We build small CNC mills and need our own feed-axis motor, made for us under contract. It's a three-phase AC servo motor: 1.5 kW, 6 N m continuous at 2,500 rpm, with 18 N m for short bursts. Each machine takes three, so plan on 6,000 a year. The drive is already chosen: 220 V class, 7 A continuous, 20 A peak. It reads a 2,500-line incremental signal with index and commutation tracks, on 5 V. The cable sets exist too. They have round plugs on an M38 x 1.5 thread, four pins for power and fifteen for feedback.

It has to bolt onto the standard 130 mm face: 110 h7 spigot and four M8 on a 145 circle, put in from the motor side with ordinary washers. The shaft is 22 h6 with a 6 mm key to DIN 6885, and our coupling grips 50 mm of it. Behind the face you have 290 mm. On the connector side you can go 140 mm from the shaft centre, dust caps included. On the other three sides you have 75 mm from the centre. Keep it under 10.5 kg, because one fitter holds it up while starting the bolts.

The belt version pulls 500 N sideways, 35 mm out from the face, and the shaft can get 200 N of push toward the motor. I want 20,000 hours from the bearings. It lives in coolant and oil splash in a hall of up to 40 °C, so IP65 with the plugs in. Motors also sit in stores unplugged, so the sockets need covers that don't get lost. Slow finishing cuts show every ripple, so keep the unpowered cogging under 0.1 N m peak to peak.

**Design reasoning**

**What the axis asks for**

6 N m at 2,500 rpm is 6 × 262 rad/s = 1.57 kW, so torque and speed agree with the rating. The belt pull sets the bearings, the 18 N m burst sets the key and the core's grip, and the mass limit sets the case material. At 2,500 rpm the drive must still have voltage in hand, and it may not give more than 7 A continuously.

I first compare an induction rotor with a magnet rotor. With a 72 mm rotor and 62 mm magnets, 6 N m needs a shear of 6 / (2π × 0.036² × 0.062) = 12 kPa at the rotor's surface, which is moderate for magnets. An induction rotor at about half that needs a core some 60 mm longer. The extra stator steel alone is about 2.4 kg and breaks the mass limit. I take magnets, with eight poles.

For the winding I compare coils spread over several slots with one coil on each of twelve teeth. A spread coil spans a pole, about 37 mm at mid-slot. A tooth coil spans about 17 mm on average, so its end turns are less than half as long and don't cross. Twelve teeth it is.

**Torque without ripple**

The core is 63 mm long, of 0.5 mm electrical steel stamped and locked together in the die. Teeth are 13 mm wide and the slot mouths 3 mm. Each coil has 34 turns of 1 mm wire, four in series to a phase. A turn averages about 193 mm, so a phase holds 26 m and has 0.0175 × 26 / 0.785 = 0.58 ohm cold. At 6 A the three phases lose 3 × 36 × 0.58 = 63 W, and more when hot.

I estimate 1.0 N m per ampere, so 6 A rated and 18 A peak, and about 151 V between lines at full speed. A back-EMF test will settle the rated current and this voltage. The 18 A peak needs a loaded test, because the teeth begin to saturate, and the voltage under load is still to be worked out with the winding's inductance.

For cogging I crown the magnets at R16 instead of making them concentric with the bore. From magnet to tooth the gap is 1.5 mm at the middle of a pole and about 4 mm at its edges, so the field fades in and out. I estimate under 0.05 N m peak to peak.

The magnets are bonded to flats, under a 0.5 mm glass band that leaves 1 mm of running gap. At 2,500 rpm a 58 g magnet pulls outward with about 0.058 × 0.032 × 262² = 127 N, or 0.09 MPa on its seat. Structural adhesive bears several MPa even when hot, so the bond can take that, and the band backs it up.

**A case that holds the core and sheds heat**

The housing could be cast or extruded. A draft of 0.8° over 171 mm takes 2.4 mm a side, which is as much as the whole wall under most of the cooling grooves. So it is extruded in 6063-T6 with the fins along its length, then sawn and bored. Its corners are notched to flats 128 mm apart. That leaves 8.5 mm from each M8's centre, enough for a 16 mm washer.

The core is shrunk in at 180 °C. The interference is 0.13 to 0.265 mm, and heating opens the bore by about 0.45 mm. When case and core warm by 55 K, aluminium outgrows steel by 122 × 11.7e-6 × 55 = 0.08 mm, so the loosest pair keeps 0.05 mm. That is roughly 1 MPa of pressure and over 100 N m of grip, against 18 N m. No dowels are needed, but the sheets' outside and the bore need the close limits I give them.

The front flange and rear shield are A356, cast in gravity dies because their bosses and rims are thick. The thinner encoder cover and connector block are A380, pressure die-cast. At 6,000 a year the dies are worth having. In iron, housing and shields would add about 3.7 kg and break the mass limit.

**Shaft, bearings and the belt**

The front bearing is a 6205 centred 16.5 mm behind the face, the rear a 6204 169.5 mm further back. With 500 N at 35 mm, the front carries 500 × 221 / 169.5 = 652 N and the rear 152 N. With the 200 N push the front's equivalent load is about 0.56 × 652 + 2 × 200 = 765 N. For a 14 kN bearing that gives (14,000 / 765)³ million turns, about 40,000 hours at full speed.

The front bearing locates the shaft between a shoulder and a circlip, and a screwed steel retainer holds its outer ring. The rear one slides in its seat against a 90 N wave washer, so the case can grow.

The shaft is C45. Bending at the circlip groove is 500 N × 44 mm on 23.9 mm, or 16 MPa, and about 20 MPa together with 18 N m of twist. Even if the groove multiplies that by four, 80 MPa is well under the 200 MPa or so that C45 endures in rotating bending. The 22 mm end runs for 57 mm. At 18 N m the key's flanks see under 20 MPa.

**An encoder that the case must not push**

The feedback unit is a bought 48 mm optical encoder on a 9 mm taper. Bolted rigidly to the shield, it would take the difference in growth between case and shaft: 187 × 11.7e-6 × 55 = 0.12 mm, straight into its small bearings. A 0.3 mm spring plate holds it instead, stiff in rotation and soft along the shaft. Slots in the plate's wings allow ±10° for setting electrical zero.

**Connectors, leads and sealing**

A receptacle on the rear face, with its cap, would take the motor from 260 to almost 290 mm, and a mated plug would pass the 290 limit. So both sit on top, the power one on a block and the feedback one on the encoder cover's pedestal.

Three phase leads run down through a rubber grommet to a keyed, latching plug on a ring-shaped board behind the coils. The board makes the series links and the star point. The earth lead has its own screw into the housing. A short harness with slack runs from the feedback receptacle to the encoder. Both receptacles are wired on the bench, so nothing is soldered once the stator is in the housing.

Each rubber dust cap is one moulding with its tether and the receptacle's gasket, so it can't be lost while the receptacle is screwed down. Both shield registers carry O-rings, squeezed from 1.5 to 1.2 mm. The flat gaskets go from 1.0 to 0.8 mm, limited by bare metal feet that also earth the parts. A greased lip seal faces the splash.

**Putting it together**

The stator is wound, soldered to its board and varnished, then dropped into the hot housing from the front. Block and power receptacle follow, and the phase plug is mated through the open rear. The rotor goes in on a fixture with the flange and front bearing already on it. Then come the rear shield, lip seal, key, encoder and cover. For service, the cover comes off with four screws. The encoder's hub has no jacking thread, so it needs a puller.

**Check against the brief**

- 6 N m at 2,500 rpm, 18 N m peak, 7 and 20 A: designed for 6 and 18 A; to be tested.
- Feedback signal and plugs: the bought parts have 2,500 lines, index and UVW on 5 V, and M38 x 1.5 with 4 and 15 pins. The encoder's order must also call for eight-pole UVW tracks, and the pin layouts must be matched to the cable sets.
- 130 mm face, M8 washers, shaft and key: met, with spigot 110 h7, four holes on 145, 8.5 mm for the washer's 8 mm radius, shaft 22 h6 and a 6 mm key. Coupling length: met, 57 mm for 50.
- Length behind the face: met, 260 mm of 290. Connector side: met, 123 mm of 140 over the cap. Other three sides: met, 65 mm of 75.
- Mass: my first estimate was 8.4 kg, but my sum of the pieces is about 9.2 kg. Both are under 10.5 kg; the first motor goes on the scales.
- Belt pull and push: met, about 80 MPa in the shaft's groove against some 200. Bearings: rating life met, about 40,000 hours for 20,000. Grease life at running heat is to be tested.
- Cogging, and IP65 with plugs in: to be tested.
- Captive socket covers: met.
- Continuous duty at 40 °C: to be tested. The wire carries 7.6 A/mm², and the polyester slot insulation makes me hold the winding to 130 °C.

One change is still needed. The tightest shrink fit puts about 150 MPa into the housing on average and brings its thinnest walls to the alloy's least yield. Before release the sheets' upper limit of +0.085 mm must come down, or the cooling grooves must be shallower.

One trade-off remains: the core fills little more than a third of the housing. The room behind it takes the plug and leads, but the case is longer than the torque needs.

design.py (build123d, millimetres) builds the pieces and their assembly, and ends with product, the parts list, where each made piece names the folder of its shop programs. Its other words: bodies: what moves as one, the first standing still; joins: how the copies of a body hold; joints: a tree, each at 0 in the pose drawn; flexible: thin and springy; cables: drawn only; order: each copy with the way it comes from, and how far; show: about six seconds of the product at work; stands: false if it is held, hung or bolted down; mounted: what a wall, door or bench holds; part_of: the larger machine; in_place: wound, tied or threaded where it sits; yearly: how many are made in a year; spec: the ratings, loads, sizes and flows of such a product; drives: what moves each axis; tools: tool points with their payload; tolerances: datums, sizes and fits that matter, by piece. Part 1 of 3:

FILE: design.py
"""Three-phase AC servo motor, 130 mm frame: 1.5 kW, 6 N m at 2,500 rpm, for a 220 V drive."""
import math

from build123d import *


# Round pieces are built about their own z, which lies along the motor; the shaft end is +z and the connectors are +y.
# Names that end in _AT are places along the motor, from the mounting face.

# ---- Case
FRAME = 130
AXIS_HEIGHT = FRAME / 2
FACE_W = 84  # each flat between the notched corners
NOTCH_AF = 128  # across the flat floors of the notches, which clear the mounting bolts' M8 washers (ISO 7089)
CASE_SCREW = (57.5, 35)  # one at the same end of each flat
CASE_SCREW_L, CASE_SCREW_SINK = 20, 7
REGISTER_D = 121.96  # slips into the housing's bore
REGISTER_L, REGISTER_BORE = 6, 112
O_RING_BORE, O_RING_CORD = 119, 1.5
O_GROOVE_D, O_GROOVE_W, O_GROOVE_FROM = 119.6, 2, 2
LEAD_IN = 0.5

# ---- Die castings: cover and block under pressure, the two thick end shields by gravity
STOCK, SHIELD_STOCK = 0.5, 1  # left on faces that are machined
DRAFT_OUT, DRAFT_IN = 0.8, 2.5
CAST_R, SHIELD_CAST_R = 1, 1.5
STOCK_INSET = 2.2  # an outer face's stock stops short of its rounded edge
RIB_W = 3.5

# ---- Screw holes: clearance, counterbore, and the tap's drill
CLEAR = {3: 3.4, 4: 4.5, 5: 5.5}
COUNTERBORE = {4: 8, 5: 9.5}
PITCH = {3: 0.5, 4: 0.7, 5: 0.8, 6: 1}
DRILL_POINT = 140
M3_WASHER = (3.2, 7, 0.5)  # ISO 7089
M3_LOCK, M4_LOCK, M5_LOCK = (3.1, 6.2, 0.8), (4.1, 7.6, 0.9), (5.1, 9.2, 1.2)  # DIN 127 B, pressed flat
M4_SEAL = (4.5, 7, 1)  # bonded seal, under the screws that pass through the case

# ---- Front flange: the 130 mm servo frame's face, spigot 110 h7 and four M8 on a circle of 145
FLANGE_T, FLANGE_R = 15, 8
SPIGOT_D, SPIGOT_H, SPIGOT_BORE = 110, 5, 101
MOUNT_PCD, MOUNT_HOLE = 145, 9
WEB_FRONT, WEB_BACK = -4.5, -9
NOSE_D, NOSE_H = 54, 3  # the boss round the lip seal
FRONT_HUB_D = 62
THROAT_D = 36  # between seal and bearing
RETAINER_PCD, RETAINER_BOSS_D = 74, 13
RETAINER_SEAT, RETAINER_SCREW_L = -5, 25  # tightened to 1 N m, with thread lock
RETAINER_NIP = 0.2  # the hub ends short of the narrowest bearing, so that the retainer squeezes it
RETAINER_W, RETAINER_R, RETAINER_BORE, RETAINER_T = 68, 8, 44, 5
DOWEL_D, DOWEL_L, DOWEL_PCD = 3, 8, 61  # two locate the retainer
DOWEL_HOLE, DOWEL_DEPTH, DOWEL_SLIP = 2.98, 5, 3.2  # reamed in the flange, drilled in the retainer

# ---- Bearings and lip seal
FRONT_BEARING = (25, 33.6, 52, 15)  # 6205-2RS: bore, inner ring, outside, width
REAR_BEARING = (20, 28.6, 47, 14)  # 6204-2RS
BALL_D = 7.9
FRONT_BEARING_AT = -24  # each by its rear face
REAR_BEARING_AT = -193
REAR_SEAT_D = 47.02  # G6: the outer ring slides on the wave washer
SEAL_D, SEAL_OD, SEAL_W, SEAL_DEPTH = 25, 40, 7, 7.3  # its sprung lip faces outward, against oil and coolant; grease lies between its lips
WAVE_OD, WAVE_ID, WAVE_T, WAVE_H = 46.6, 39.2, 0.6, 2.2  # 3.9 high when free
SHIM_OD, SHIM_ID, SHIM_T = 46.8, 37, 0.5
CLIP_T, CLIP_GROOVE_D, CLIP_GROOVE_W = 1.2, 23.9, 1.3  # DIN 471, 25 x 1.2

# ---- Housing
HOUSING_L = 171
HOUSING_AT = -FLANGE_T - HOUSING_L
HOUSING_BORE = 120  # as extruded
BORE_D = 122  # both registers, and the stator's way to its seat
SEAT_D, SEAT_LEAD = 121.82, 3  # shrunk onto the stator from 180 C
SEAT_LIMITS, STATOR_LIMITS = [0, 0.025], [-0.025, 0.085]
GROOVES = [(4.5, 6.5, 1.8), (8.5, 11, 2.3), (13, 16, 3), (18, 20.7, 4.2), (22.5, 26, 6), (28, 32.5, 8), (34.5, 39, 10.5)]  # from, to, depth
LAND_W = 45  # the top is plain here
SHALLOW, SHALLOW_FROM = 1.5, 28  # the grooves over a case screw
NOTCH_GROOVES, NOTCH_GROOVE_W, NOTCH_GROOVE_DEPTH = (52.5, 57, 61.5), 2.2, 1
FIN_R = 0.45
CASE_THREAD, CASE_DRILL = 14, 17
LEAD_HOLE, LEAD_X = 22, -2.5  # under the connector block; the phase plug passes it

# ---- Rear shield
SHIELD_T, SHIELD_R = 14, 2.5
SHIELD_WEB, REAR_HUB_D, SHIELD_HOLE = 4.3, 57, 20
PILOT_D, PILOT_BORE, PILOT_H = 83.9, 77, 3.5  # centres the cover
WING_PCD, WING_PAD = 72, 9  # the encoder spring's screws
WING_THREAD, WING_DRILL = 6.5, 8
COVER_THREAD, COVER_DRILL = 9.8, 12
SHIELD_BOSS_D = 9

# ---- Gaskets, squeezed by a fifth; cover, block and receptacles seat on bare metal, which limits the squeeze and earths them
GASKET_T, GASKET_FITTED, GASKET_PLAY = 1, 0.8, 0.2

# ---- Encoder cover: three like sides, each a quarter turn on from the last, and the pedestal on top
COVER_AT = HOUSING_AT - SHIELD_T - GASKET_FITTED
COVER_L, CUP_D, CUP_R = 59, 89, 3
CUP_BORE, CUP_END, COVER_DRAFT_IN = 83.4, 3, 1.4
COVER_SEAT_D, COVER_SEAT_L = 84, 4
COVER_BASE_T, COVER_BASE_D = 9.7, 94
ARM_W, ARM_REACH = 64, 48
PAD_L, COVER_BLEND = 47.7, 0.8
COVER_RIBS = [(-32, -29.4), (-24.7, -21.8), (-17.7, -14.8), (-10.7, 10.7), (15.1, 18)]  # across each side
COVER_CORES, COVER_CORE_D = [(41.5, -26), (43.4, -18.5), (43.4, 18.5)], 4
COVER_SCREW = (42.5, 26)
COVER_SCREW_L = 20
COVER_FOOT_D = 8  # round each screw, through the gasket
COVER_STOCK = GASKET_FITTED + STOCK
PEDESTAL_W, PEDESTAL_TOP = 47, 64.3
PEDESTAL_ROOF, PEDESTAL_POCKET, COVER_WALL = 5, 30, 3.5
ENCODER_SOCKET_AT = COVER_AT - PAD_L / 2

# ---- Power connector block
BLOCK_AT = -160
BLOCK_W, BLOCK_H, BLOCK_R = 48, 28.5, 2
BLOCK_POCKET, BLOCK_FLOOR, BLOCK_BOSS_D = 41, 4, 10
BOSS_CORE_D, BOSS_CORE_L = 5, 16  # hollows each corner boss from below
BLOCK_FOOT, BLOCK_FOOT_R = (38, 36), 3  # stands on the housing, inside the gasket
BLOCK_SCREWS = (19, 28)  # spacing along and across the motor
BLOCK_SCREW_L = 10
BLOCK_GASKET_W, BLOCK_GASKET_R = 50, 5
EARTH_X, EARTH_BOSS_D, EARTH_BOSS_H, EARTH_TURN = 14, 9, 9.5, 135
EARTH_SCREW_L = 16  # through the boss into the housing
GROMMET_HOLE, GROMMET_BORE, GROMMET_OD, GROMMET_LIP, GROMMET_BEAD, GROMMET_L = 20, 5, 23, 2, 0.6, 8
LUG_D, LUG_HOLE, LUG_T, LUG_NECK, LUG_BARREL, LUG_BARREL_L, LUG_SLEEVE, LUG_SLEEVE_L = 8, 4.3, 0.75, 7, 3.3, 4.8, 4.3, 10

# ---- Receptacles: round, with a square flange; the barrel is the plug's coupling thread, M38 x 1.5
SOCKET_W, SOCKET_T, SOCKET_R, SOCKET_SCREWS = 46, 4, 4, 36.5
SOCKET_D, SOCKET_H = 38, 27
SOCKET_NECK_D, SOCKET_NECK_H = 36, 9  # below the thread
SOCKET_FOOT_D = 6  # on block and pedestal, round each screw and through the gasket
EARTH_LINK_W, EARTH_LINK_T = 5, 0.6  # from the earth pin to the shell
SOCKET_BORE, SOCKET_FLOOR = 30, 12
INSERT_D, INSERT_BELOW, SOCKET_HOLE, SOLDER_CUP_L = 24, 3.5, 25, 4
POWER_PIN_PCD, POWER_PIN_D, SIGNAL_PIN_PCDS, SIGNAL_PIN_D, PIN_H = 14, 3, (18, 9), 1.5, 22
SOCKET_SCREW_L, SOCKET_THREAD, SOCKET_DRILL = 12, 7, 8.5

# ---- Dust caps, each one moulding with its tether and the receptacle's gasket
CAP_BRIM_D, CAP_TOP_T, CAP_D, CAP_SKIRT = 45.5, 2, 43, 17
CAP_BORE = 36.9  # stretches over the receptacle
CAP_RING, CAP_RING_DEPTH = (31, 38), 0.5
CAP_EDGE_R, CAP_BEAD = 0.6, 0.3
TAB_W, TAB_REACH = 10, 26.5
STRAP_W, STRAP_T, STRAP_FROM, STRAP_NOTCH = 10, 1.6, 19.5, 13  # the tether on the far side
STRAP_ROOT_R, STRAP_DROOP, STRAP_SLOPE_L = 6, 20, 13  # its loop is 55 long and lets the cap lift 26
STRAP_FLARE = 4  # where it leaves the gasket

# ---- Labels
LABEL, LABEL_T, LABEL_AT = (48, 37), 0.2, -88.5
STICKER_D, STICKER_AT = 12, -58

# ---- Stator: 12 teeth
SHEET_T, SHEETS = 0.5, 126
STACK_L = SHEET_T * SHEETS
STACK_AT = -113  # its rear end, on the housing's shoulder
STATOR_D, STATOR_BORE = 122, 74
# The die stacks both cores to height and locks each sheet to the next by half-sheared pegs; a pierced end sheet parts the cores.
LOCK_D, LOCK_H, STATOR_LOCK_PCD, ROTOR_LOCK_PCD = 2.5, 0.25, 100, 48
TEETH, TOOTH_W = 12, 13
SLOT_FROM, SLOT_TO, SLOT_MOUTH, SLOT_R, SHOE_R = 40.3, 54.3, 3, 0.8, 0.3
PEG_PCD, PEG_HOLE, PEG_D, PEG_L = 114, 3, 2.8, 3
LINER_T, LINER_R, FLAP_R = 0.25, 0.6, 0.3
LINER_OVER, LINER_PLAY = 3, 0.2  # the creepage path past each end of the stack, and the room to its stop
WEDGE_W, WEDGE_T = 7.2, 1  # closes the slot, and laps each of the liner's flaps by 2
INSULATOR_D, INSULATOR_BORE, INSULATOR_T = 118, 75, 1.6
STOP_W, STOP_REACH, STOP_T = 3, 1, 1.6  # over each slot's floor, for the liner
SADDLE_H = LINER_OVER + LINER_PLAY + 0.2  # where its arch begins
CHEEK_FROM, CHEEK_TO, CHEEK_W, CHEEK_H = 37.8, 39.4, 16, 13
FENCE_D, FENCE_T, FENCE_H = 114.4, 2, 16

# ---- Tail guide: its funnels lead the coils' ends into the connection board
GUIDE_T, FUNNEL_D, FUNNEL_THROAT, FUNNEL_LAND = 3, 4.6, 1.2, 0.6
GUIDE_SKIRT, GUIDE_PLAY = 7, 0.1  # centres on the fence before the wires enter
GUIDE_KEY_W, GUIDE_KEY_TURN = 4, 75  # in a notch of the fence
BOARD_PEG_PCD, BOARD_PEG_TURNS, BOARD_PEG_HOLE, BOARD_PEG_D, BOARD_PEG_L = 94, (90, 210, 300), 3, 2.9, 2.6

# ---- Coils: 34 turns of 1 mm wire each, four in series to a phase, 1 N m an ampere when hot
WIRE_D, WIRE_OD, WIRE_PITCH = 1, 1.06, 1.1  # bare, over the enamel, and as laid
COIL_FROM = 41.7
COIL_LAYERS = [range(0, 11), range(9, 0, -1), range(2, 11), range(9, 4, -1)]  # each layer's places along the tooth
COIL_SIDE = TOOTH_W / 2 + LINER_T + WIRE_PITCH / 2
COIL_OVER = SADDLE_H - LINER_T  # the straights pass the stack by this, then turn over the saddle
COIL_TAIL = FENCE_H + GUIDE_T + 3

# ---- Connection board, with the header for the phase leads
BOARD_D, BOARD_BORE, BOARD_T = 117, 76, 1.6
BOARD_AT = STACK_AT - FENCE_H - GUIDE_T
COIL_HOLE, PHASE_HOLE = 1.3, 1.8
HEADER_PLACE, HEADER_TURN = (48, 1.5), 30  # over one tooth, between its coil's ends
HEADER, HEADER_WALL, HEADER_FLOOR = (9, 19.5, 13), 1.1, 3
HEADER_PITCH, HEADER_PIN_D, HEADER_PIN_L = 5.7, 1.5, 3.2
PLUG_L, PLUG_PLAY, PLUG_KEY = 18, 0.05, 1.5
CONTACT_D, CONTACT_L, CONTACT_GRIP = 3, 16, 8
LATCH_W, LATCH_T, LATCH_BARB, LATCH_AT = 4, 1, 0.7, 8
LEAD_D, HARNESS_D = 2.2, 4

# ---- Rotor: 8 poles, air gap 1
POLES = 8
ROTOR_D, ROTOR_BORE, BAND_T = 72, 36, 0.5
MAGNET_W, MAGNET_T, MAGNET_PLAY = 22, 7, 0.2
MAGNET_CROWN_R = 16  # the gap opens toward the pole's edges, which keeps cogging under 1% of the rated torque
MAGNET_END_PLAY = 0.5  # to each balance ring
MAGNET_L = STACK_L - 2 * MAGNET_END_PLAY
MAGNET_SEAT = ROTOR_D / 2 - BAND_T - MAGNET_T
CROWN_CENTRE = MAGNET_SEAT + MAGNET_T - MAGNET_CROWN_R
ROTOR_SHEET_D, ROTOR_HOLE_PCD, ROTOR_HOLE = 63, 46.5, 6
RING_D, RING_T = 70, 5

# ---- Shaft: end 22 h6 with a key to DIN 6885 A
SHAFT_D, SHAFT_END_AT, SHAFT_CHAMFER = 22, 64, 1
KEY_W, KEY_L, KEY_AT, KEYWAY_DEPTH = 6, 45, 12.5, 3.5
KEY_JACK_AT = 8  # an M3 hole, from the key's outer end, to lift it out by
KEYWAY_W, KEYWAY_L = KEY_W - 0.02, KEY_L - 0.02  # P9: the key is tapped in
FRONT_JOURNAL, REAR_JOURNAL = 25.01, 20.01  # k5
SEAL_TRACK, SEAL_TRACK_HRC = (-6, 5), 50  # hardened where the lips run
FRONT_SHOULDER, REAR_SHOULDER = 30, 26
COLLAR_D, COLLAR_L = 40, 4
CORE_SEAT_D = 36.05  # knurled under the core and both balance rings
TAIL_D = 16
TAPER_D, TAPER_L, TAPER_AT, TAPER = 9, 12, -209, 0.1  # the encoder's 1:10 seat, ground with the journals
TAIL_AT = TAPER_AT + 2.5
END_THREAD, END_DRILL = 14, 18  # M6
TAIL_THREAD, TAIL_DRILL = 9, 11.5  # M4
CENTRE_D = {6: 8, 4: 5.4}  # the mouths of the two 60 degree centres

# ---- Encoder and its spring
SPRING_T, SPRING_D, SPRING_BORE, SPRING_SCREW_L = 0.3, 56, 47, 6  # its ring runs outside the encoder's face, so that it gives both ways along the shaft
SPRING_TAB_W, SPRING_TAB_FROM = 18, 13  # two tabs reach in to the encoder's screws
WING_W, WING_REACH, ZERO_ARC = 22, 41, 20
WING_STEP, WING_STEP_X, WING_BEND_R = 4, 28, 1.2
SPRING_AT = HOUSING_AT - SHIELD_T - PILOT_H  # the pads that the wings lie on
ENCODER_AT = SPRING_AT - WING_STEP - SPRING_T
ENCODER_D, ENCODER_L, ENCODER_PCD = 48, 24, 36
ENCODER_HUB_D, ENCODER_HUB_L, CENTRE_SCREW_L = 15, 26, 12
ENCODER_SCREW_AT = TAPER_AT - TAPER_L - 5
ENCODER_DISC_D, ENCODER_PLUG_Y = 42, -17
ENCODER_HEADER, ENCODER_HEADER_WALL, ENCODER_PLUG_L = (20, 5, 6), 0.8, 7

STANDING = (Align.CENTER, Align.CENTER, Align.MIN)
HANGING = (Align.CENTER, Align.CENTER, Align.MAX)


def tan(degrees):
    return math.tan(math.radians(degrees))


def turned(point, degrees):
    c, s = math.cos(math.radians(degrees)), math.sin(math.radians(degrees))
    return (point[0] * c - point[1] * s, point[0] * s + point[1] * c)


def ring_of(point, count=4):
    return [turned(point, 360 * k / count) for k in range(count)]


def corners(along, across):
    return [(along / 2, across / 2), (-along / 2, across / 2), (-along / 2, -across / 2), (along / 2, -across / 2)]


MOUNT_HOLES = ring_of(turned((MOUNT_PCD / 2, 0), 45))
CASE_HOLES = ring_of(CASE_SCREW)
RETAINER_HOLES = ring_of(turned((RETAINER_PCD / 2, 0), 45))
COVER_HOLES = ring_of(COVER_SCREW)
WING_HOLES = ring_of((WING_PCD / 2, 0), 2)
ENCODER_HOLES = ring_of((0, ENCODER_PCD / 2), 2)
SOCKET_HOLES = corners(SOCKET_SCREWS, SOCKET_SCREWS)
BLOCK_HOLES = corners(*BLOCK_SCREWS)
EARTH_HOLE = (EARTH_X, 0)
PEG_HOLES = ring_of((0, -PEG_PCD / 2), 3)
DOWEL_HOLES = ring_of(turned((DOWEL_PCD / 2, 0), 45), 2)
STATOR_LOCKS = ring_of((STATOR_LOCK_PCD / 2, 0), TEETH)
ROTOR_LOCKS = ring_of(turned((ROTOR_LOCK_PCD / 2, 0), 180 / POLES), POLES)
BOARD_PEGS = [turned((BOARD_PEG_PCD / 2, 0), a) for a in BOARD_PEG_TURNS]
ROTOR_HOLES = ring_of((ROTOR_HOLE_PCD / 2, 0), POLES)
POWER_PINS = ring_of((POWER_PIN_PCD / 2, 0))
SIGNAL_PINS = [*ring_of((SIGNAL_PIN_PCDS[0] / 2, 0), 10), *ring_of((SIGNAL_PIN_PCDS[1] / 2, 0)), (0, 0)]
HEADER_POLES = [(0, k * HEADER_PITCH) for k in (1, 0, -1)]
PHASE_PADS = [turned((HEADER_PLACE[0] + x, HEADER_PLACE[1] + y), HEADER_TURN) for x, y in HEADER_POLES]
TOOTH_TURNS = [360 * k / TEETH for k in range(TEETH)]
HALF_SLOT = 180 / TEETH
FRONT_HUB_END = FRONT_BEARING_AT + RETAINER_NIP
FRONT_SEAT_FLOOR = FRONT_BEARING_AT + FRONT_BEARING[3]
REAR_HUB_END = REAR_BEARING_AT + REAR_BEARING[3] - HOUSING_AT
REAR_SEAT_FLOOR = REAR_BEARING_AT - WAVE_H - SHIM_T - HOUSING_AT
GASKET_SINK = (GASKET_T - GASKET_FITTED) / 2
CAP_GASKET_Z = GASKET_SINK - GASKET_T - SOCKET_H  # its underside, from the receptacle's rim


def half_section(points, radius=0):
    """A sketch in (radius, z), to be revolved."""
    with BuildSketch(Plane.XZ) as section:
        Polygon(*points, align=None)
        if radius:
            fillet(section.vertices().filter_by(lambda v: v.X > 0), radius)
    return section.sketch


def tapped_hole(d, thread, drill):
    """A blind hole down from z = 0: the thread at its major diameter, then the tap's drill and its point."""
    core = (d - PITCH[d]) / 2
    with BuildPart() as hole:
        revolve(half_section([(0, 0), (d / 2, 0), (d / 2, -thread), (core, -thread), (core, -drill), (0, -drill - core / tan(DRILL_POINT / 2))]), Axis.Z)
    return hole.part


def core_pin(d, top, bottom):
    """A tapered pin of the die, d across at its root, which lies at top."""
    with BuildPart() as pin:
        revolve(half_section([(0, top), (d / 2, top), (d / 2 - abs(top - bottom) * tan(DRAFT_IN), bottom), (0, bottom)]), Axis.Z)
    return pin.part


def register_outline(face, way):
    """The register as turned, in (radius, z), from its tip to the face that it stands on."""
    r, g = REGISTER_D / 2, O_GROOVE_D / 2
    rows = [(r - LEAD_IN, REGISTER_L), (r, REGISTER_L - LEAD_IN), (r, O_GROOVE_FROM + O_GROOVE_W), (g, O_GROOVE_FROM + O_GROOVE_W), (g, O_GROOVE_FROM), (r, O_GROOVE_FROM), (r, 0)]
    return [(x, face + way * z) for x, z in rows]


def notched_square():
    """The case's outline: a square with its corners notched down to a flat floor."""
    with BuildSketch() as notch:
        with Locations((FACE_W / 2, FACE_W / 2)):
            Rectangle(FRAME, FRAME, align=(Align.MIN, Align.MIN))
        Rectangle(NOTCH_AF, NOTCH_AF, rotation=45, mode=Mode.SUBTRACT)
    with BuildSketch() as outline:
        Rectangle(FRAME, FRAME)
        with PolarLocations(0, 4):
            add(notch.sketch, mode=Mode.SUBTRACT)
    return outline.sketch


# ================================================================ the case

def housing_quarter(plain):
    """The side that faces +x, from one diagonal to the next; grooves nearer its middle than plain are left out."""
    with BuildSketch() as quarter:
        add(notched_square())
        Polygon((0, 0), (FRAME, -FRAME), (FRAME, FRAME), align=None, mode=Mode.INTERSECT)
        for start, end, depth in GROOVES:
            for way in (1, -1) if start >= plain else ():
                with Locations((FRAME / 2, way * (start + end) / 2)):
                    Rectangle(2 * (SHALLOW if way > 0 and start >= SHALLOW_FROM else depth), end - start, mode=Mode.SUBTRACT)
        with Locations(*[(x, way * FACE_W / 2) for x in NOTCH_GROOVES for way in (1, -1)]):
            Rectangle(NOTCH_GROOVE_W, 2 * NOTCH_GROOVE_DEPTH, mode=Mode.SUBTRACT)
        fillet(quarter.vertices().filter_by(lambda v: v.X > abs(v.Y) + 1), FIN_R)
    return quarter.sketch


def housing_section():
    finned, top = housing_quarter(0), housing_quarter(LAND_W / 2)
    with BuildSketch() as section:
        add([finned, top.rotate(Axis.Z, 90), finned.rotate(Axis.Z, 180), finned.rotate(Axis.Z, 270)])
        Circle(HOUSING_BORE / 2, mode=Mode.SUBTRACT)
    return section.sketch


def seat_outline():
    """The housing's bore in (radius, z), from its front end down to the stator's shoulder."""
    bore, seat, shoulder = BORE_D / 2, SEAT_D / 2, STACK_AT - HOUSING_AT
    seat_end = shoulder + STACK_L + 1
    return [(bore + LEAD_IN, HOUSING_L), (bore, HOUSING_L - 2 * LEAD_IN), (bore, seat_end + SEAT_LEAD), (seat, seat_end), (seat, shoulder)]


def make_housing():
    """z = 0 is the rear end."""
    bore, rear_seat = BORE_D / 2, REGISTER_L + LEAD_IN
    top = Plane(origin=(0, FRAME / 2, BLOCK_AT - HOUSING_AT), x_dir=(0, 0, 1), z_dir=(0, 1, 0))
    with BuildPart() as housing:
        extrude(housing_section(), amount=HOUSING_L)
        revolve(half_section([(0, STACK_AT - HOUSING_AT), *seat_outline()[::-1], (0, HOUSING_L)]), Axis.Z, mode=Mode.SUBTRACT)
        revolve(half_section([(0, 0), (bore + LEAD_IN, 0), (bore, 2 * LEAD_IN), (bore, rear_seat), (0, rear_seat)]), Axis.Z, mode=Mode.SUBTRACT)
        with Locations(*[Pos(x, y, HOUSING_L) for x, y in CASE_HOLES], *[Pos(x, y, 0) * Rot(180, 0, 0) for x, y in CASE_HOLES]):
            add(tapped_hole(5, CASE_THREAD, CASE_DRILL), mode=Mode.SUBTRACT)
        with BuildSketch(top):
            with Locations((LEAD_X, 0)):
                Circle(LEAD_HOLE / 2)
            with Locations(*BLOCK_HOLES, EARTH_HOLE):
                Circle(4 / 2)
        extrude(amount=-FRAME / 4, mode=Mode.SUBTRACT)
    return housing.part


def flange_casting():
    back, out, inn = -FLANGE_T - SHIELD_STOCK, tan(DRAFT_OUT * 2), tan(DRAFT_IN)
    tip, hub_end, nose, lip = back - REGISTER_L, FRONT_HUB_END - SHIELD_STOCK, NOSE_H + SHIELD_STOCK, SPIGOT_H + SHIELD_STOCK
    seat, seal, throat = FRONT_BEARING[2] / 2 - SHIELD_STOCK, SEAL_OD / 2 - SHIELD_STOCK, THROAT_D / 2 - SHIELD_STOCK
    floor, seal_floor = FRONT_SEAT_FLOOR - SHIELD_STOCK, NOSE_H - SEAL_DEPTH + SHIELD_STOCK
    with BuildPart() as casting:
        with BuildSketch(Plane.XY.offset(back)):
            RectangleRounded(FRAME, FRAME, FLANGE_R)
        extrude(amount=-back, taper=DRAFT_OUT)
        fillet(casting.edges().group_by(Axis.Z)[-1], SHIELD_CAST_R)
        with BuildSketch():
            RectangleRounded(FRAME - 2 * STOCK_INSET, FRAME - 2 * STOCK_INSET, FLANGE_R - STOCK_INSET)
        extrude(amount=SHIELD_STOCK)
        # spigot, register and bearing hub
        spigot, register, hub = SPIGOT_D / 2 + SHIELD_STOCK, REGISTER_D / 2 + SHIELD_STOCK, FRONT_HUB_D / 2
        revolve(half_section([(0, lip), (spigot, lip), (spigot + lip * out, 0), (register + REGISTER_L * out, back + SHIELD_STOCK), (register, tip), (0, tip)]), Axis.Z)
        with Locations((0, 0, hub_end)):
            Cylinder(hub + SHIELD_CAST_R, -hub_end, align=STANDING)
        # the recesses on both sides of the web
        depth = lip - WEB_FRONT
        revolve(half_section([(NOSE_D / 2, lip + 3), (SPIGOT_BORE / 2, lip + 3), (SPIGOT_BORE / 2 - depth * inn, WEB_FRONT), (NOSE_D / 2 + depth * inn, WEB_FRONT)], SHIELD_CAST_R), Axis.Z, mode=Mode.SUBTRACT)
        depth = WEB_BACK - hub_end
        revolve(half_section([(hub, hub_end - 3), (REGISTER_BORE / 2, hub_end - 3), (REGISTER_BORE / 2 - depth * inn, WEB_BACK), (hub + depth * inn, WEB_BACK)], SHIELD_CAST_R), Axis.Z, mode=Mode.SUBTRACT)
        with Locations((0, 0, nose)):
            Cylinder(NOSE_D / 2 + SHIELD_CAST_R, SPIGOT_H, align=STANDING, mode=Mode.SUBTRACT)
        # ribs, and the bosses of the retainer's screws
        span = SPIGOT_BORE / 2 - NOSE_D / 2 + 2
        with BuildSketch(Plane.XY.offset(WEB_FRONT)):
            with PolarLocations((SPIGOT_BORE + NOSE_D) / 4, 4, 45):
                Rectangle(span, RIB_W)
        extrude(amount=-WEB_FRONT - 1, taper=DRAFT_IN)
        with BuildSketch(Plane.XY.offset(WEB_FRONT)):
            with Locations(*RETAINER_HOLES):
                Circle(RETAINER_BOSS_D / 2)
        extrude(amount=-WEB_FRONT, taper=DRAFT_IN)
        with BuildSketch(Plane.XY.offset(WEB_BACK)):
            with PolarLocations((REGISTER_BORE + FRONT_HUB_D) / 4, 8):
                Rectangle((REGISTER_BORE - FRONT_HUB_D) / 2 + 2, RIB_W)
        extrude(amount=-FLANGE_T - 3 - WEB_BACK, taper=DRAFT_IN)
        with BuildSketch(Plane.XY.offset(WEB_BACK)):
            for turn in (45, 135):
                SlotCenterToCenter(RETAINER_PCD, RETAINER_BOSS_D, rotation=turn)
            Circle(FRONT_BEARING[2] / 2 - 3, mode=Mode.SUBTRACT)
        extrude(amount=hub_end - WEB_BACK, taper=DRAFT_IN)
        # cored: the seats of seal and bearing
        revolve(half_section([(0, nose), (seal + 0.2, nose), (seal - 0.1, seal_floor), (throat + 0.2, seal_floor), (throat, floor), (seat - 0.3, floor), (seat + 0.2, hub_end), (0, hub_end)]), Axis.Z, mode=Mode.SUBTRACT)
    return casting.part


def make_front_flange():
    """z = 0 is the mounting face."""
    seat, seal, spigot = FRONT_BEARING[2] / 2, SEAL_OD / 2, SPIGOT_D / 2
    tip, hub_edge = -FLANGE_T - REGISTER_L, (RETAINER_PCD + RETAINER_BOSS_D) / 2 + 2
    with BuildPart() as flange:
        add(flange_casting())
        # what the lathe leaves: both faces, spigot, register with its O-ring groove, and the two seats
        revolve(half_section([
            (seal + LEAD_IN, NOSE_H), (hub_edge, NOSE_H), (hub_edge, SPIGOT_H), (spigot - LEAD_IN, SPIGOT_H), (spigot, SPIGOT_H - LEAD_IN), (spigot, 0), (FRAME, 0),
            (FRAME, -FLANGE_T), *register_outline(-FLANGE_T, -1)[::-1], (hub_edge, tip), (hub_edge, FRONT_HUB_END), (seat + LEAD_IN, FRONT_HUB_END), (seat, FRONT_HUB_END + LEAD_IN),
            (seat, FRONT_SEAT_FLOOR), (THROAT_D / 2, FRONT_SEAT_FLOOR), (THROAT_D / 2, NOSE_H - SEAL_DEPTH), (seal, NOSE_H - SEAL_DEPTH), (seal, NOSE_H - 2 * LEAD_IN)]), Axis.Z, mode=Mode.INTERSECT)
        with Locations(*[Pos(x, y, -FLANGE_T) * Rot(180, 0, 0) for x, y in MOUNT_HOLES]):
            CounterSinkHole(MOUNT_HOLE / 2, MOUNT_HOLE / 2 + LEAD_IN, counter_sink_angle=90)
        with Locations(*[Pos(x, y, FRONT_HUB_END) * Rot(180, 0, 0) for x, y in DOWEL_HOLES]):
            CounterSinkHole(DOWEL_HOLE / 2, DOWEL_HOLE / 2 + LEAD_IN, DOWEL_DEPTH, counter_sink_angle=90)
        with Locations(*CASE_HOLES):
            CounterBoreHole(CLEAR[5] / 2, COUNTERBORE[5] / 2, CASE_SCREW_SINK)
        with Locations(*RETAINER_HOLES):
            CounterBoreHole(CLEAR[4] / 2, COUNTERBORE[4] / 2, -RETAINER_SEAT)
    return flange.part


def shield_casting():
    back, out, inn = -SHIELD_T - SHIELD_STOCK, tan(DRAFT_OUT * 2), tan(DRAFT_IN)
    tip, web, hub_end = REGISTER_L + SHIELD_STOCK, SHIELD_WEB - SHIELD_T, REAR_HUB_END + SHIELD_STOCK
    register, hub, seat = REGISTER_D / 2 + SHIELD_STOCK, REAR_HUB_D / 2, REAR_BEARING[2] / 2 - SHIELD_STOCK
    rib_turn = math.degrees(math.atan2(COVER_SCREW[1], COVER_SCREW[0]))
    with BuildPart() as casting:
        with BuildSketch(Plane.XY.offset(SHIELD_STOCK)) as outline:
            add(notched_square())
            fillet(outline.vertices(), SHIELD_R)
        extrude(amount=back, taper=DRAFT_OUT)
        fillet(casting.edges().group_by(Axis.Z)[0], SHIELD_CAST_R)
        with BuildSketch(Plane.XY.offset(-SHIELD_T)):
            add(outline.sketch_local)
            offset(amount=-STOCK_INSET)
        extrude(amount=-SHIELD_STOCK)
        # register and bearing hub, and the recess between them
        revolve(half_section([(0, 0), (register + REGISTER_L * out, 0), (register, tip), (0, tip)]), Axis.Z)
        Cylinder(hub + SHIELD_CAST_R, hub_end, align=STANDING)
        depth = hub_end - web
        revolve(half_section([(hub, hub_end + 3), (REGISTER_BORE / 2, hub_end + 3), (REGISTER_BORE / 2 - depth * inn, web), (hub + depth * inn, web)], SHIELD_CAST_R), Axis.Z, mode=Mode.SUBTRACT)
        # ribs, with the bosses of the cover's and the spring's screws
        with BuildSketch(Plane.XY.offset(web)):
            for start in (0, rib_turn):
                with PolarLocations((REGISTER_BORE + REAR_HUB_D) / 4, 4, start):
                    Rectangle((REGISTER_BORE - REAR_HUB_D) / 2 + 2, RIB_W)
        extrude(amount=-web - 1, taper=DRAFT_IN)
        with BuildSketch(Plane.XY.offset(web)):
            with Locations(*COVER_HOLES):
                Circle(SHIELD_BOSS_D / 2)
            SlotCenterToCenter(WING_PCD, SHIELD_BOSS_D)
        extrude(amount=-web, taper=DRAFT_IN)
        # the cover's pilot, with two pads for the encoder spring
        pilot = PILOT_D / 2 + SHIELD_STOCK
        revolve(half_section([(PILOT_BORE / 2 - PILOT_H * inn, back), (pilot + PILOT_H * out, back), (pilot, back - PILOT_H), (PILOT_BORE / 2, back - PILOT_H)]), Axis.Z)
        with BuildSketch(Plane.XY.offset(back)):
            with PolarLocations(WING_PCD / 2 + 1, len(WING_HOLES)):
                RectangleRounded(WING_PAD + 2, WING_PAD, 3)
        extrude(amount=-PILOT_H, taper=DRAFT_IN)
        # cored: the bearing seat and the shaft's hole
        hole, floor = SHIELD_HOLE / 2 - SHIELD_STOCK, REAR_SEAT_FLOOR + SHIELD_STOCK
        revolve(half_section([(0, hub_end), (seat + 0.2, hub_end), (seat - 0.3, floor), (hole + 0.2, floor), (hole, back), (0, back)]), Axis.Z, mode=Mode.SUBTRACT)
    return casting.part


def make_rear_shield():
    """z = 0 is the face that lies on the housing."""
    seat, pilot, pads = REAR_SEAT_D / 2, PILOT_D / 2, -SHIELD_T - PILOT_H
    hub_edge = REAR_HUB_D / 2 + 3
    with BuildPart() as shield:
        add(shield_casting())
        # what the lathe leaves: both faces, register with its O-ring groove, pilot and bearing seat
        revolve(half_section([
            (seat + LEAD_IN, REAR_HUB_END), (hub_edge, REAR_HUB_END), (hub_edge, REGISTER_L), *register_outline(0, 1), (FRAME, 0), (FRAME, -SHIELD_T),
            (pilot, -SHIELD_T), (pilot, pads + LEAD_IN), (pilot - LEAD_IN, pads), (SHIELD_HOLE / 2, pads), (SHIELD_HOLE / 2, REAR_SEAT_FLOOR),
            (seat, REAR_SEAT_FLOOR), (seat, REAR_HUB_END - LEAD_IN)]), Axis.Z, mode=Mode.INTERSECT)
        with Locations(*[Pos(x, y, -SHIELD_T) * Rot(180, 0, 0) for x, y in CASE_HOLES]):
            CounterBoreHole(CLEAR[5] / 2, COUNTERBORE[5] / 2, CASE_SCREW_SINK)
        with Locations(*[Pos(x, y, -SHIELD_T) * Rot(180, 0, 0) for x, y in COVER_HOLES]):
            add(tapped_hole(4, COVER_THREAD, COVER_DRILL), mode=Mode.SUBTRACT)
        with Locations(*[Pos(x, y, pads) * Rot(180, 0, 0) for x, y in WING_HOLES]):
            add(tapped_hole(3, WING_THREAD, WING_DRILL), mode=Mode.SUBTRACT)
    return shield.part


def cover_base():
    with BuildSketch() as base:
        Circle(COVER_BASE_D / 2)
        RectangleRounded(2 * ARM_REACH, ARM_W, 1.5)
        RectangleRounded(ARM_W, 2 * ARM_REACH, 1.5)
    return base.sketch


def pedestal_pocket():
    """The way from the cup up to the encoder's receptacle, and the room in the shoulder beside it."""
    with BuildSketch() as pocket:
        Rectangle(PEDESTAL_POCKET, PEDESTAL_TOP - PEDESTAL_ROOF, align=(Align.CENTER, Align.MIN))
        Rectangle(ARM_W / 2 - COVER_WALL, ARM_REACH - COVER_WALL, align=(Align.MIN, Align.MIN))
        fillet(pocket.vertices(), 2.5)
    return pocket.sketch


def cover_section():
    """The cup with its ribs and a plain pad on three sides; on top the ribs are one block, which carries the pedestal."""
    with BuildSketch() as section:
        Circle(CUP_D / 2)
        for side in (0, 180, 270):
            for start, end in COVER_RIBS:
                with Locations(turned((ARM_REACH * 3 / 4, (start + end) / 2), side)):
                    Rectangle(ARM_REACH / 2, end - start, rotation=side)
        with Locations((-COVER_RIBS[-1][1], ARM_REACH / 2)):
            Rectangle(COVER_RIBS[-1][1] + ARM_W / 2, ARM_REACH / 2, align=(Align.MIN, Align.MIN))
        with Locations((0, ARM_REACH - 1)):
            Rectangle(PEDESTAL_W, PEDESTAL_TOP + GASKET_FITTED + 2 * STOCK + 1 - ARM_REACH, align=(Align.CENTER, Align.MIN))
        fillet(section.vertices().filter_by(lambda v: abs(math.hypot(v.X, v.Y) - CUP_D / 2) < 0.01), CAST_R)
    return section.sketch


def on_flank(edge):
    """Whether an edge lies in the outer face of the cover's ribs."""
    at = edge @ 0.5
    return abs(max(abs(at.X), abs(at.Y)) - ARM_REACH + (COVER_STOCK - at.Z) * tan(DRAFT_OUT)) < 0.02


def cover_casting():
    face, out, inn = Plane.XY.offset(COVER_STOCK), tan(DRAFT_OUT), tan(COVER_DRAFT_IN)
    with BuildPart() as casting:
        revolve(half_section([(0, -PAD_L), (CUP_D / 2 - (PAD_L + COVER_STOCK) * out, -PAD_L), (CUP_D / 2 - (COVER_L + COVER_STOCK) * out, -COVER_L), (0, -COVER_L)]), Axis.Z)
        fillet(casting.edges().filter_by(GeomType.CIRCLE).sort_by(Axis.Z)[0], CUP_R)
        with BuildSketch(face):
            add(cover_section())
        extrude(amount=-PAD_L - COVER_STOCK, taper=DRAFT_OUT)
        with BuildSketch(face):
            add(cover_base())
        extrude(amount=-COVER_BASE_T - COVER_STOCK, taper=DRAFT_OUT)
        # blends at the ends of the ribs and of the grooves between them
        fillet(casting.edges().filter_by_position(Axis.Z, -PAD_L - 0.01, -PAD_L + 0.01).filter_by(on_flank), COVER_BLEND)
        groove_ends = casting.faces().filter_by_position(Axis.Z, -COVER_BASE_T - 0.01, -COVER_BASE_T + 0.01).filter_by(lambda f: f.area < 100)
        fillet(groove_ends.edges().filter_by(on_flank, reverse=True), COVER_BLEND)
        # cored: the screw holes, and the thick places of the base
        with Locations(*COVER_HOLES):
            add(core_pin(CLEAR[4] - STOCK, COVER_STOCK, -COVER_BASE_T), mode=Mode.SUBTRACT)
        with Locations(*[turned(at, side) for at in COVER_CORES for side in (0, 180, 270)]):
            add(core_pin(COVER_CORE_D, COVER_STOCK, COVER_WALL - COVER_BASE_T), mode=Mode.SUBTRACT)
        # hollowed from the open end
        deep = COVER_L - CUP_END
        revolve(half_section([(0, 4), (CUP_BORE / 2 + 4 * inn, 4), (CUP_BORE / 2 - deep * inn, -deep), (0, -deep)], 2), Axis.Z, mode=Mode.SUBTRACT)
        with BuildSketch(face):
            add(pedestal_pocket())
        extrude(amount=COVER_WALL - PAD_L - COVER_STOCK, taper=COVER_DRAFT_IN, mode=Mode.SUBTRACT)
    return casting.part


def socket_seat():
    """What the mill takes off above a receptacle's gasket face, z = 0: all but four feet, which it drills and taps."""
    with BuildPart() as cut:
        Box(FRAME, FRAME, SOCKET_T, align=STANDING)
        with Locations(*SOCKET_HOLES):
            Cylinder(SOCKET_FOOT_D / 2, GASKET_FITTED, align=STANDING, mode=Mode.SUBTRACT)
        with Locations(*[(x, y, GASKET_FITTED) for x, y in SOCKET_HOLES]):
            add(tapped_hole(3, SOCKET_THREAD + GASKET_FITTED, SOCKET_DRILL + GASKET_FITTED))
    return cut.part


def make_encoder_cover():
    """z = 0 is the face that lies on the gasket."""
    seat = COVER_SEAT_D / 2
    roof = Plane(origin=(0, PEDESTAL_TOP, ENCODER_SOCKET_AT - COVER_AT), x_dir=(0, 0, 1), z_dir=(0, 1, 0))
    with BuildPart() as cover:
        add(cover_casting())
        split(bisect_by=Plane.XY.offset(GASKET_FITTED), keep=Keep.BOTTOM)
        with BuildSketch():
            Circle(FRAME)
            with Locations(*COVER_HOLES):
                Circle(COVER_FOOT_D / 2, mode=Mode.SUBTRACT)
        extrude(amount=COVER_STOCK, mode=Mode.SUBTRACT)
        revolve(half_section([(0, 0), (seat + LEAD_IN, 0), (seat, -LEAD_IN), (seat, -COVER_SEAT_L), (0, -COVER_SEAT_L)]), Axis.Z, mode=Mode.SUBTRACT)
        with Locations(*[(x, y, COVER_STOCK) for x, y in COVER_HOLES]):
            Hole(CLEAR[4] / 2, COVER_STOCK + COVER_BASE_T + 1)
        with Locations(roof):
            Hole(SOCKET_HOLE / 2, 2 * PEDESTAL_ROOF)
            add(socket_seat(), mode=Mode.SUBTRACT)
    return cover.part


def block_casting():
    high = BLOCK_H + GASKET_FITTED + STOCK
    top = Plane.XY.offset(high)
    with BuildPart() as casting:
        with BuildSketch(top):
            RectangleRounded(BLOCK_W, BLOCK_W, BLOCK_R)
        extrude(amount=-high - STOCK, taper=DRAFT_OUT)
        with BuildSketch(top) as pocket:
            Rectangle(BLOCK_POCKET, BLOCK_POCKET)
            with Locations(*corners(SOCKET_SCREWS + BLOCK_BOSS_D, SOCKET_SCREWS + BLOCK_BOSS_D)):
                RectangleRounded(2 * BLOCK_BOSS_D, 2 * BLOCK_BOSS_D, BLOCK_BOSS_D / 2, mode=Mode.SUBTRACT)
            fillet(pocket.vertices().filter_by(lambda v: max(abs(v.X), abs(v.Y)) > BLOCK_POCKET / 2 - 0.01), 1.5)
        extrude(amount=BLOCK_FLOOR - high, taper=COVER_DRAFT_IN, mode=Mode.SUBTRACT)
        with BuildSketch(Plane.XY.offset(BLOCK_FLOOR)):
            with Locations((EARTH_X + 2, 0)):
                RectangleRounded(EARTH_BOSS_D + 4, EARTH_BOSS_D, 4)
        extrude(amount=EARTH_BOSS_H - BLOCK_FLOOR, taper=DRAFT_IN)
        # cored: the corner bosses from below, and a lead for each screw's hole from above
        with Locations(*SOCKET_HOLES):
            add(core_pin(BOSS_CORE_D, -STOCK, BOSS_CORE_L), mode=Mode.SUBTRACT)
            add(core_pin(3 - PITCH[3], high, high - SOCKET_THREAD), mode=Mode.SUBTRACT)
    return casting.part


def make_connector_block():
    """z = 0 is the underside of its foot; x runs along the motor."""
    with BuildPart() as block:
        add(block_casting())
        split(bisect_by=Plane.XY, keep=Keep.TOP)
        with BuildSketch():
            Rectangle(BLOCK_GASKET_W, BLOCK_GASKET_W)
            RectangleRounded(*BLOCK_FOOT, BLOCK_FOOT_R, mode=Mode.SUBTRACT)
        extrude(amount=GASKET_FITTED, mode=Mode.SUBTRACT)
        with BuildSketch():
            with Locations((LEAD_X, 0)):
                Circle(GROMMET_HOLE / 2)
            with Locations(*BLOCK_HOLES, EARTH_HOLE):
                Circle(CLEAR[4] / 2)
        extrude(amount=EARTH_BOSS_H, mode=Mode.SUBTRACT)
        with Locations((0, 0, BLOCK_H)):
            add(socket_seat(), mode=Mode.SUBTRACT)
    return block.part


# ================================================================ gaskets, caps and labels

def make_cover_gasket():
    with BuildPart() as gasket:
        with BuildSketch():
            add(cover_base())
            RectangleRounded(PEDESTAL_W, PEDESTAL_TOP, 1, align=(Align.CENTER, Align.MIN))
            Circle(COVER_SEAT_D / 2 + LEAD_IN, mode=Mode.SUBTRACT)
            add(pedestal_pocket(), mode=Mode.SUBTRACT)
            with Locations(*COVER_HOLES):
                Circle(COVER_FOOT_D / 2 + GASKET_PLAY, mode=Mode.SUBTRACT)
        extrude(amount=GASKET_T)
    return gasket.part


def make_block_gasket():
    with BuildPart() as gasket:
        with BuildSketch():
            RectangleRounded(BLOCK_GASKET_W, BLOCK_GASKET_W, BLOCK_GASKET_R)
            RectangleRounded(*(v + 2 * GASKET_PLAY for v in BLOCK_FOOT), BLOCK_FOOT_R + GASKET_PLAY, mode=Mode.SUBTRACT)
        extrude(amount=GASKET_T)
    return gasket.part


def strap_path():
    """The tether's middle line in (y, z): it droops from the brim, loops round and runs back to the gasket."""
    start, end = (STRAP_FROM, CAP_TOP_T - STRAP_T / 2), (SOCKET_W / 2 + GASKET_PLAY, CAP_GASKET_Z + STRAP_T / 2)
    with BuildLine() as path:
        root = JernArc(start, (1, 0), STRAP_ROOT_R, -STRAP_DROOP)
        slope = PolarLine(root @ 1, STRAP_SLOPE_L, -STRAP_DROOP)
        radius = ((slope @ 1).Y - end[1]) / (1 + math.cos(math.radians(STRAP_DROOP)))
        loop = JernArc(slope @ 1, slope % 1, radius, STRAP_DROOP - 180)
        Line(loop @ 1, end)
    return path.wire()


def make_dust_cap():
    """z = 0 lies on the receptacle's rim. Its gasket is clamped under the receptacle, and keeps it captive."""
    bore, skirt, path = CAP_BORE / 2, CAP_D / 2, strap_path()
    with BuildPart() as cap:
        with BuildSketch() as brim:
            Circle(CAP_BRIM_D / 2)
            RectangleRounded(TAB_W, TAB_REACH, 2, align=(Align.CENTER, Align.MAX))
            fillet(brim.vertices().filter_by(lambda v: abs(abs(v.X) - TAB_W / 2) < 0.01 and abs(math.hypot(v.X, v.Y) - CAP_BRIM_D / 2) < 0.01), 1.5)
        extrude(amount=CAP_TOP_T)
        fillet(cap.edges().group_by(Axis.Z)[-1], CAP_EDGE_R)
        with Locations((0, STRAP_FROM)):
            Box(STRAP_NOTCH, TAB_REACH, CAP_TOP_T, align=(Align.CENTER, Align.MIN, Align.MIN), mode=Mode.SUBTRACT)
        revolve(half_section([(bore, 0), (skirt, 0), (skirt - CAP_BEAD, 2 - CAP_SKIRT), (skirt, LEAD_IN - CAP_SKIRT), (skirt - CAP_BEAD, -CAP_SKIRT),
                              (bore + CAP_BEAD + LEAD_IN, -CAP_SKIRT), (bore + CAP_BEAD, 1 - CAP_SKIRT)]), Axis.Z)
        with BuildSketch(Plane.XY.offset(CAP_TOP_T)):
            Circle(CAP_RING[1] / 2)
            Circle(CAP_RING[0] / 2, mode=Mode.SUBTRACT)
        extrude(amount=-CAP_RING_DEPTH, mode=Mode.SUBTRACT)
        # the tether
        with BuildSketch(Plane.XZ.offset(-STRAP_FROM)):
            with Locations((0, CAP_TOP_T - STRAP_T / 2)):
                Rectangle(STRAP_W, STRAP_T)
        sweep(path=Plane.YZ * path)
        # the gasket
        with BuildSketch(Plane.XY.offset(CAP_GASKET_Z)) as gasket:
            RectangleRounded(SOCKET_W, SOCKET_W, SOCKET_R)
            Rectangle(STRAP_W, SOCKET_W / 2 + STRAP_FLARE + 1, align=(Align.CENTER, Align.MIN))
            fillet(gasket.vertices().filter_by(lambda v: abs(abs(v.X) - STRAP_W / 2) < 0.01 and abs(v.Y - SOCKET_W / 2) < 0.01), STRAP_FLARE)
            Circle(SOCKET_D / 2 + LEAD_IN, mode=Mode.SUBTRACT)
            with Locations(*SOCKET_HOLES):
                Circle(SOCKET_FOOT_D / 2 + GASKET_PLAY, mode=Mode.SUBTRACT)
        extrude(amount=GASKET_T)
    return cap.part


def make_rating_label():
    with BuildPart() as label:
        with BuildSketch():
            RectangleRounded(*LABEL, 2)
        extrude(amount=LABEL_T)
    return label.part


def make_round_sticker():
    with BuildPart() as sticker:
        Cylinder(STICKER_D / 2, LABEL_T, align=STANDING)
    return sticker.part


# ================================================================ the stator

def slot_half_width(radius, inset=0):
    """Teeth have parallel sides, so a slot widens outward."""
    return radius * tan(HALF_SLOT) - (TOOTH_W / 2 + inset) / math.cos(math.radians(HALF_SLOT))


def slot_corners(inset=0):
    inner, outer = SLOT_FROM + inset, SLOT_TO - inset
    return [(inner, -slot_half_width(inner, inset)), (outer, -slot_half_width(outer, inset)), (outer, slot_half_width(outer, inset)), (inner, slot_half_width(inner, inset))]

def slot_outline():
    """One slot with its mouth, along +x."""
    with BuildSketch() as slot:
        Polygon(*slot_corners(), align=None)
        fillet(slot.vertices().group_by(Axis.X)[-1], SLOT_R)
        fillet(slot.vertices().group_by(Axis.X)[0], SHOE_R)
        with Locations((STATOR_BORE / 2 - 2, 0)):
            Rectangle(SLOT_FROM - STATOR_BORE / 2 + 3, SLOT_MOUTH, align=(Align.MIN, Align.CENTER))
    return slot.sketch


def locked_sheet(plan, locks):
    """A sheet with a peg on its face and a pit in its back at each lock."""
    with BuildPart() as sheet:
        extrude(plan, amount=SHEET_T)
        with Locations(*[(x, y, SHEET_T) for x, y in locks]):
            Cylinder(LOCK_D / 2, LOCK_H, align=STANDING)
        with Locations(*locks):
            Cylinder(LOCK_D / 2, LOCK_H, align=STANDING, mode=Mode.SUBTRACT)
    return sheet.part


def end_sheet(plan, locks):
    """A core's first sheet: pierced at each lock, it takes the next one's pegs and leaves the end flat."""
    with BuildPart() as sheet:
        extrude(plan, amount=SHEET_T)
        with Locations(*locks):
            Hole(LOCK_D / 2)
    return sheet.part


def stator_plan():
    with BuildSketch() as plan:
        Circle(STATOR_D / 2)
        Circle(STATOR_BORE / 2, mode=Mode.SUBTRACT)
        with PolarLocations(0, TEETH, HALF_SLOT):
            add(slot_outline(), mode=Mode.SUBTRACT)
        with Locations(*PEG_HOLES):
            Circle(PEG_HOLE / 2, mode=Mode.SUBTRACT)
    return plan.sketch


def make_stator_sheet():
    return locked_sheet(stator_plan(), STATOR_LOCKS)


def make_stator_end_sheet():
    return end_sheet(stator_plan(), STATOR_LOCKS)


def make_slot_liner():
    """It lines the slot's floor and both teeth, and a flap folds under each shoe as far as the mouth."""
    with BuildPart() as liner:
        with BuildSketch() as section:
            Polygon(*slot_corners(), align=None)
            fillet(section.vertices().group_by(Axis.X)[-1], LINER_R + LINER_T)
            fillet(section.vertices().group_by(Axis.X)[0], FLAP_R + LINER_T)
            with BuildSketch(mode=Mode.SUBTRACT) as inside:
                Polygon(*slot_corners(LINER_T), align=None)
                fillet(inside.vertices().group_by(Axis.X)[-1], LINER_R)
                fillet(inside.vertices().group_by(Axis.X)[0], FLAP_R)
            with Locations((SLOT_FROM, 0)):
                Rectangle(4 * LINER_T, SLOT_MOUTH, mode=Mode.SUBTRACT)
        extrude(amount=STACK_L + 2 * LINER_OVER)
    return liner.part


def make_slot_wedge():
    """It lies along x; its rounded ends lead it into the slot."""
    with BuildPart() as wedge:
        with BuildSketch():
            RectangleRounded(STACK_L + 2 * LINER_OVER, WEDGE_W, 1)
        extrude(amount=WEDGE_T)
    return wedge.part


def make_end_insulator():
    """z = 0 lies on the end of the stack. Each tooth has a hollow saddle between an inner cheek and the outer fence, and each slot a stop for its liner."""
    fence, lean, stop = FENCE_D / 2, FENCE_H * tan(DRAFT_OUT), LINER_OVER + LINER_PLAY
    arch = TOOTH_W / 2 - (SADDLE_H - INSULATOR_T) * tan(DRAFT_OUT)
    with BuildPart() as saddle:
        with BuildSketch(Plane.YZ.offset(CHEEK_TO - 1)):
            with Locations((0, SADDLE_H)):
                Circle(arch)
                Rectangle(TOOTH_W, arch, align=(Align.CENTER, Align.MIN), mode=Mode.INTERSECT)
            Polygon((-TOOTH_W / 2, INSULATOR_T), (TOOTH_W / 2, INSULATOR_T), (arch, SADDLE_H), (-arch, SADDLE_H), align=None)
        extrude(amount=fence - CHEEK_TO)
        with BuildSketch(Plane.XY.offset(INSULATOR_T)):
            with Locations(((CHEEK_FROM + CHEEK_TO) / 2, 0)):
                Rectangle(CHEEK_TO - CHEEK_FROM, CHEEK_W)
        extrude(amount=CHEEK_H - INSULATOR_T, taper=DRAFT_OUT)
    with BuildPart() as hollow:
        with BuildSketch():
            with Locations(((CHEEK_TO + fence - FENCE_T) / 2, 0)):
                RectangleRounded(fence - FENCE_T - CHEEK_TO - 1, TOOTH_W - 2 * INSULATOR_T, 2)
        extrude(amount=SADDLE_H + arch - 3, taper=4 * DRAFT_IN)
    with BuildPart() as liner_stop:
        with BuildSketch(Plane.XZ):
            Polygon((SLOT_TO, INSULATOR_T), (fence - 1, INSULATOR_T), (fence - 1, stop + STOP_T), (SLOT_TO - STOP_REACH + LEAD_IN, stop + STOP_T),
                    (SLOT_TO - STOP_REACH, stop), (SLOT_TO - (stop - INSULATOR_T) * tan(DRAFT_OUT), stop), align=None)
        extrude(amount=STOP_W / 2, both=True)
    with BuildPart() as insulator:
        with BuildSketch():
            Circle(INSULATOR_D / 2)
            Circle(INSULATOR_BORE / 2, mode=Mode.SUBTRACT)
            with PolarLocations(0, TEETH, HALF_SLOT):
                add(slot_outline(), mode=Mode.SUBTRACT)
        extrude(amount=INSULATOR_T)
        revolve(half_section([(fence - FENCE_T, 0), (fence, 0), (fence - lean, FENCE_H), (fence - FENCE_T + lean, FENCE_H)]), Axis.Z)
        with PolarLocations(0, TEETH):
            add(saddle.part)
            add(hollow.part, mode=Mode.SUBTRACT)
        with PolarLocations(0, TEETH, HALF_SLOT):
            add(liner_stop.part)
        with BuildSketch(Plane.XY.offset(FENCE_H - GUIDE_SKIRT - LEAD_IN)):
            with PolarLocations(fence - FENCE_T / 2, 1, GUIDE_KEY_TURN):
                Rectangle(2 * FENCE_T, GUIDE_KEY_W + 2 * GUIDE_PLAY)
        extrude(amount=GUIDE_SKIRT + LEAD_IN, taper=-DRAFT_OUT, mode=Mode.SUBTRACT)
        with BuildSketch():
            with Locations(*PEG_HOLES):
                Circle(PEG_D / 2)
        extrude(amount=-PEG_L, taper=DRAFT_IN)
    return insulator.part


def coil_straights():
    """Each run of the wire through a slot, from one tail to the other. The tooth lies along +x and the stack from z = 0 up."""
    turns = [(COIL_FROM + place * WIRE_PITCH, COIL_SIDE + layer * WIRE_PITCH) for layer, places in enumerate(COIL_LAYERS) for place in places]
    low, high, runs = -COIL_OVER, STACK_L + COIL_OVER, []
    for k, (x, y) in enumerate(turns):
        last = k == len(turns) - 1
        back = y if last else turns[k + 1][1]  # a layer's last turn comes back one layer further out
        runs.append((Vector(x, y, low if k else -COIL_TAIL), Vector(x, y, high)))
        runs.append((Vector(x, -back, high), Vector(x, -back, -COIL_TAIL if last else low)))
    return runs


def make_coil():
    runs = coil_straights()
    with BuildPart() as coil:
        with BuildLine() as wire:
            for (start, end), (onward, _) in zip(runs, runs[1:]):
                Line(start, end)
                TangentArc(end, onward, tangent=end - start)
            Line(*runs[-1])
        with BuildSketch(Plane(origin=runs[0][0])):
            Circle(WIRE_OD / 2)
        sweep(path=wire.wire(), clean=False)
    return coil.part


def coil_tails():
    """Where each coil's start and finish pass the connection board."""
    runs = coil_straights()
    return [[turned((p.X, p.Y), a) for p in (runs[0][0], runs[-1][1])] for a in TOOTH_TURNS]


def from_rear(points):
    """Places on the stator, for a piece whose top faces the rear."""
    return [(-x, y) for x, y in points]


def make_tail_guide():
    """z = 0 lies on the rear insulator's fence, which centres and keys it; its pegs locate the connection board."""
    rim, pilot, lean = INSULATOR_D / 2, FENCE_D / 2 - FENCE_H * tan(DRAFT_OUT) + GUIDE_PLAY, GUIDE_SKIRT * tan(DRAFT_OUT)
    throat = FUNNEL_THROAT / 2
    with BuildPart() as funnel:
        revolve(half_section([(0, 0), (FUNNEL_D / 2, 0), (throat, GUIDE_T - FUNNEL_LAND), (throat, GUIDE_T), (0, GUIDE_T)]), Axis.Z)
    with BuildPart() as guide:
        revolve(half_section([(BOARD_BORE / 2, 0), (pilot, 0), (pilot + lean, 1 - GUIDE_SKIRT), (pilot + lean + LEAD_IN, -GUIDE_SKIRT), (rim - lean, -GUIDE_SKIRT), (rim, 0),
                              (rim - lean, GUIDE_T), (BOARD_BORE / 2 + lean, GUIDE_T)]), Axis.Z)
        with BuildSketch():
            with PolarLocations(pilot, 1, GUIDE_KEY_TURN):
                Rectangle(FENCE_T, GUIDE_KEY_W)
        extrude(amount=1 - GUIDE_SKIRT, taper=DRAFT_OUT)
        with Locations(*[at for pair in coil_tails() for at in from_rear(pair)]):
            add(funnel.part, mode=Mode.SUBTRACT)
        with BuildSketch():
            with Locations(*from_rear(PHASE_PADS)):
                Circle(HEADER_PIN_D / 2 + 1.2)  # room for the header's solder joints
        extrude(amount=GUIDE_T, taper=-DRAFT_OUT, mode=Mode.SUBTRACT)
        with Locations(*[(x, y, GUIDE_T) for x, y in from_rear(BOARD_PEGS)]):
            Cylinder(BOARD_PEG_D / 2, BOARD_PEG_L, align=STANDING)
        chamfer(guide.edges().group_by(Axis.Z)[-1], LEAD_IN)
    return guide.part


def make_connection_board():
    """Its top side faces the rear."""
    holes = [(COIL_HOLE, [at for pair in coil_tails() for at in pair]), (PHASE_HOLE, PHASE_PADS), (BOARD_PEG_HOLE, BOARD_PEGS)]
    with BuildPart() as board:
        with BuildSketch():
            Circle(BOARD_D / 2)
            Circle(BOARD_BORE / 2, mode=Mode.SUBTRACT)
            for d, places in holes:
                with Locations(*from_rear(places)):
                    Circle(d / 2, mode=Mode.SUBTRACT)
        extrude(amount=BOARD_T)
    return board.part
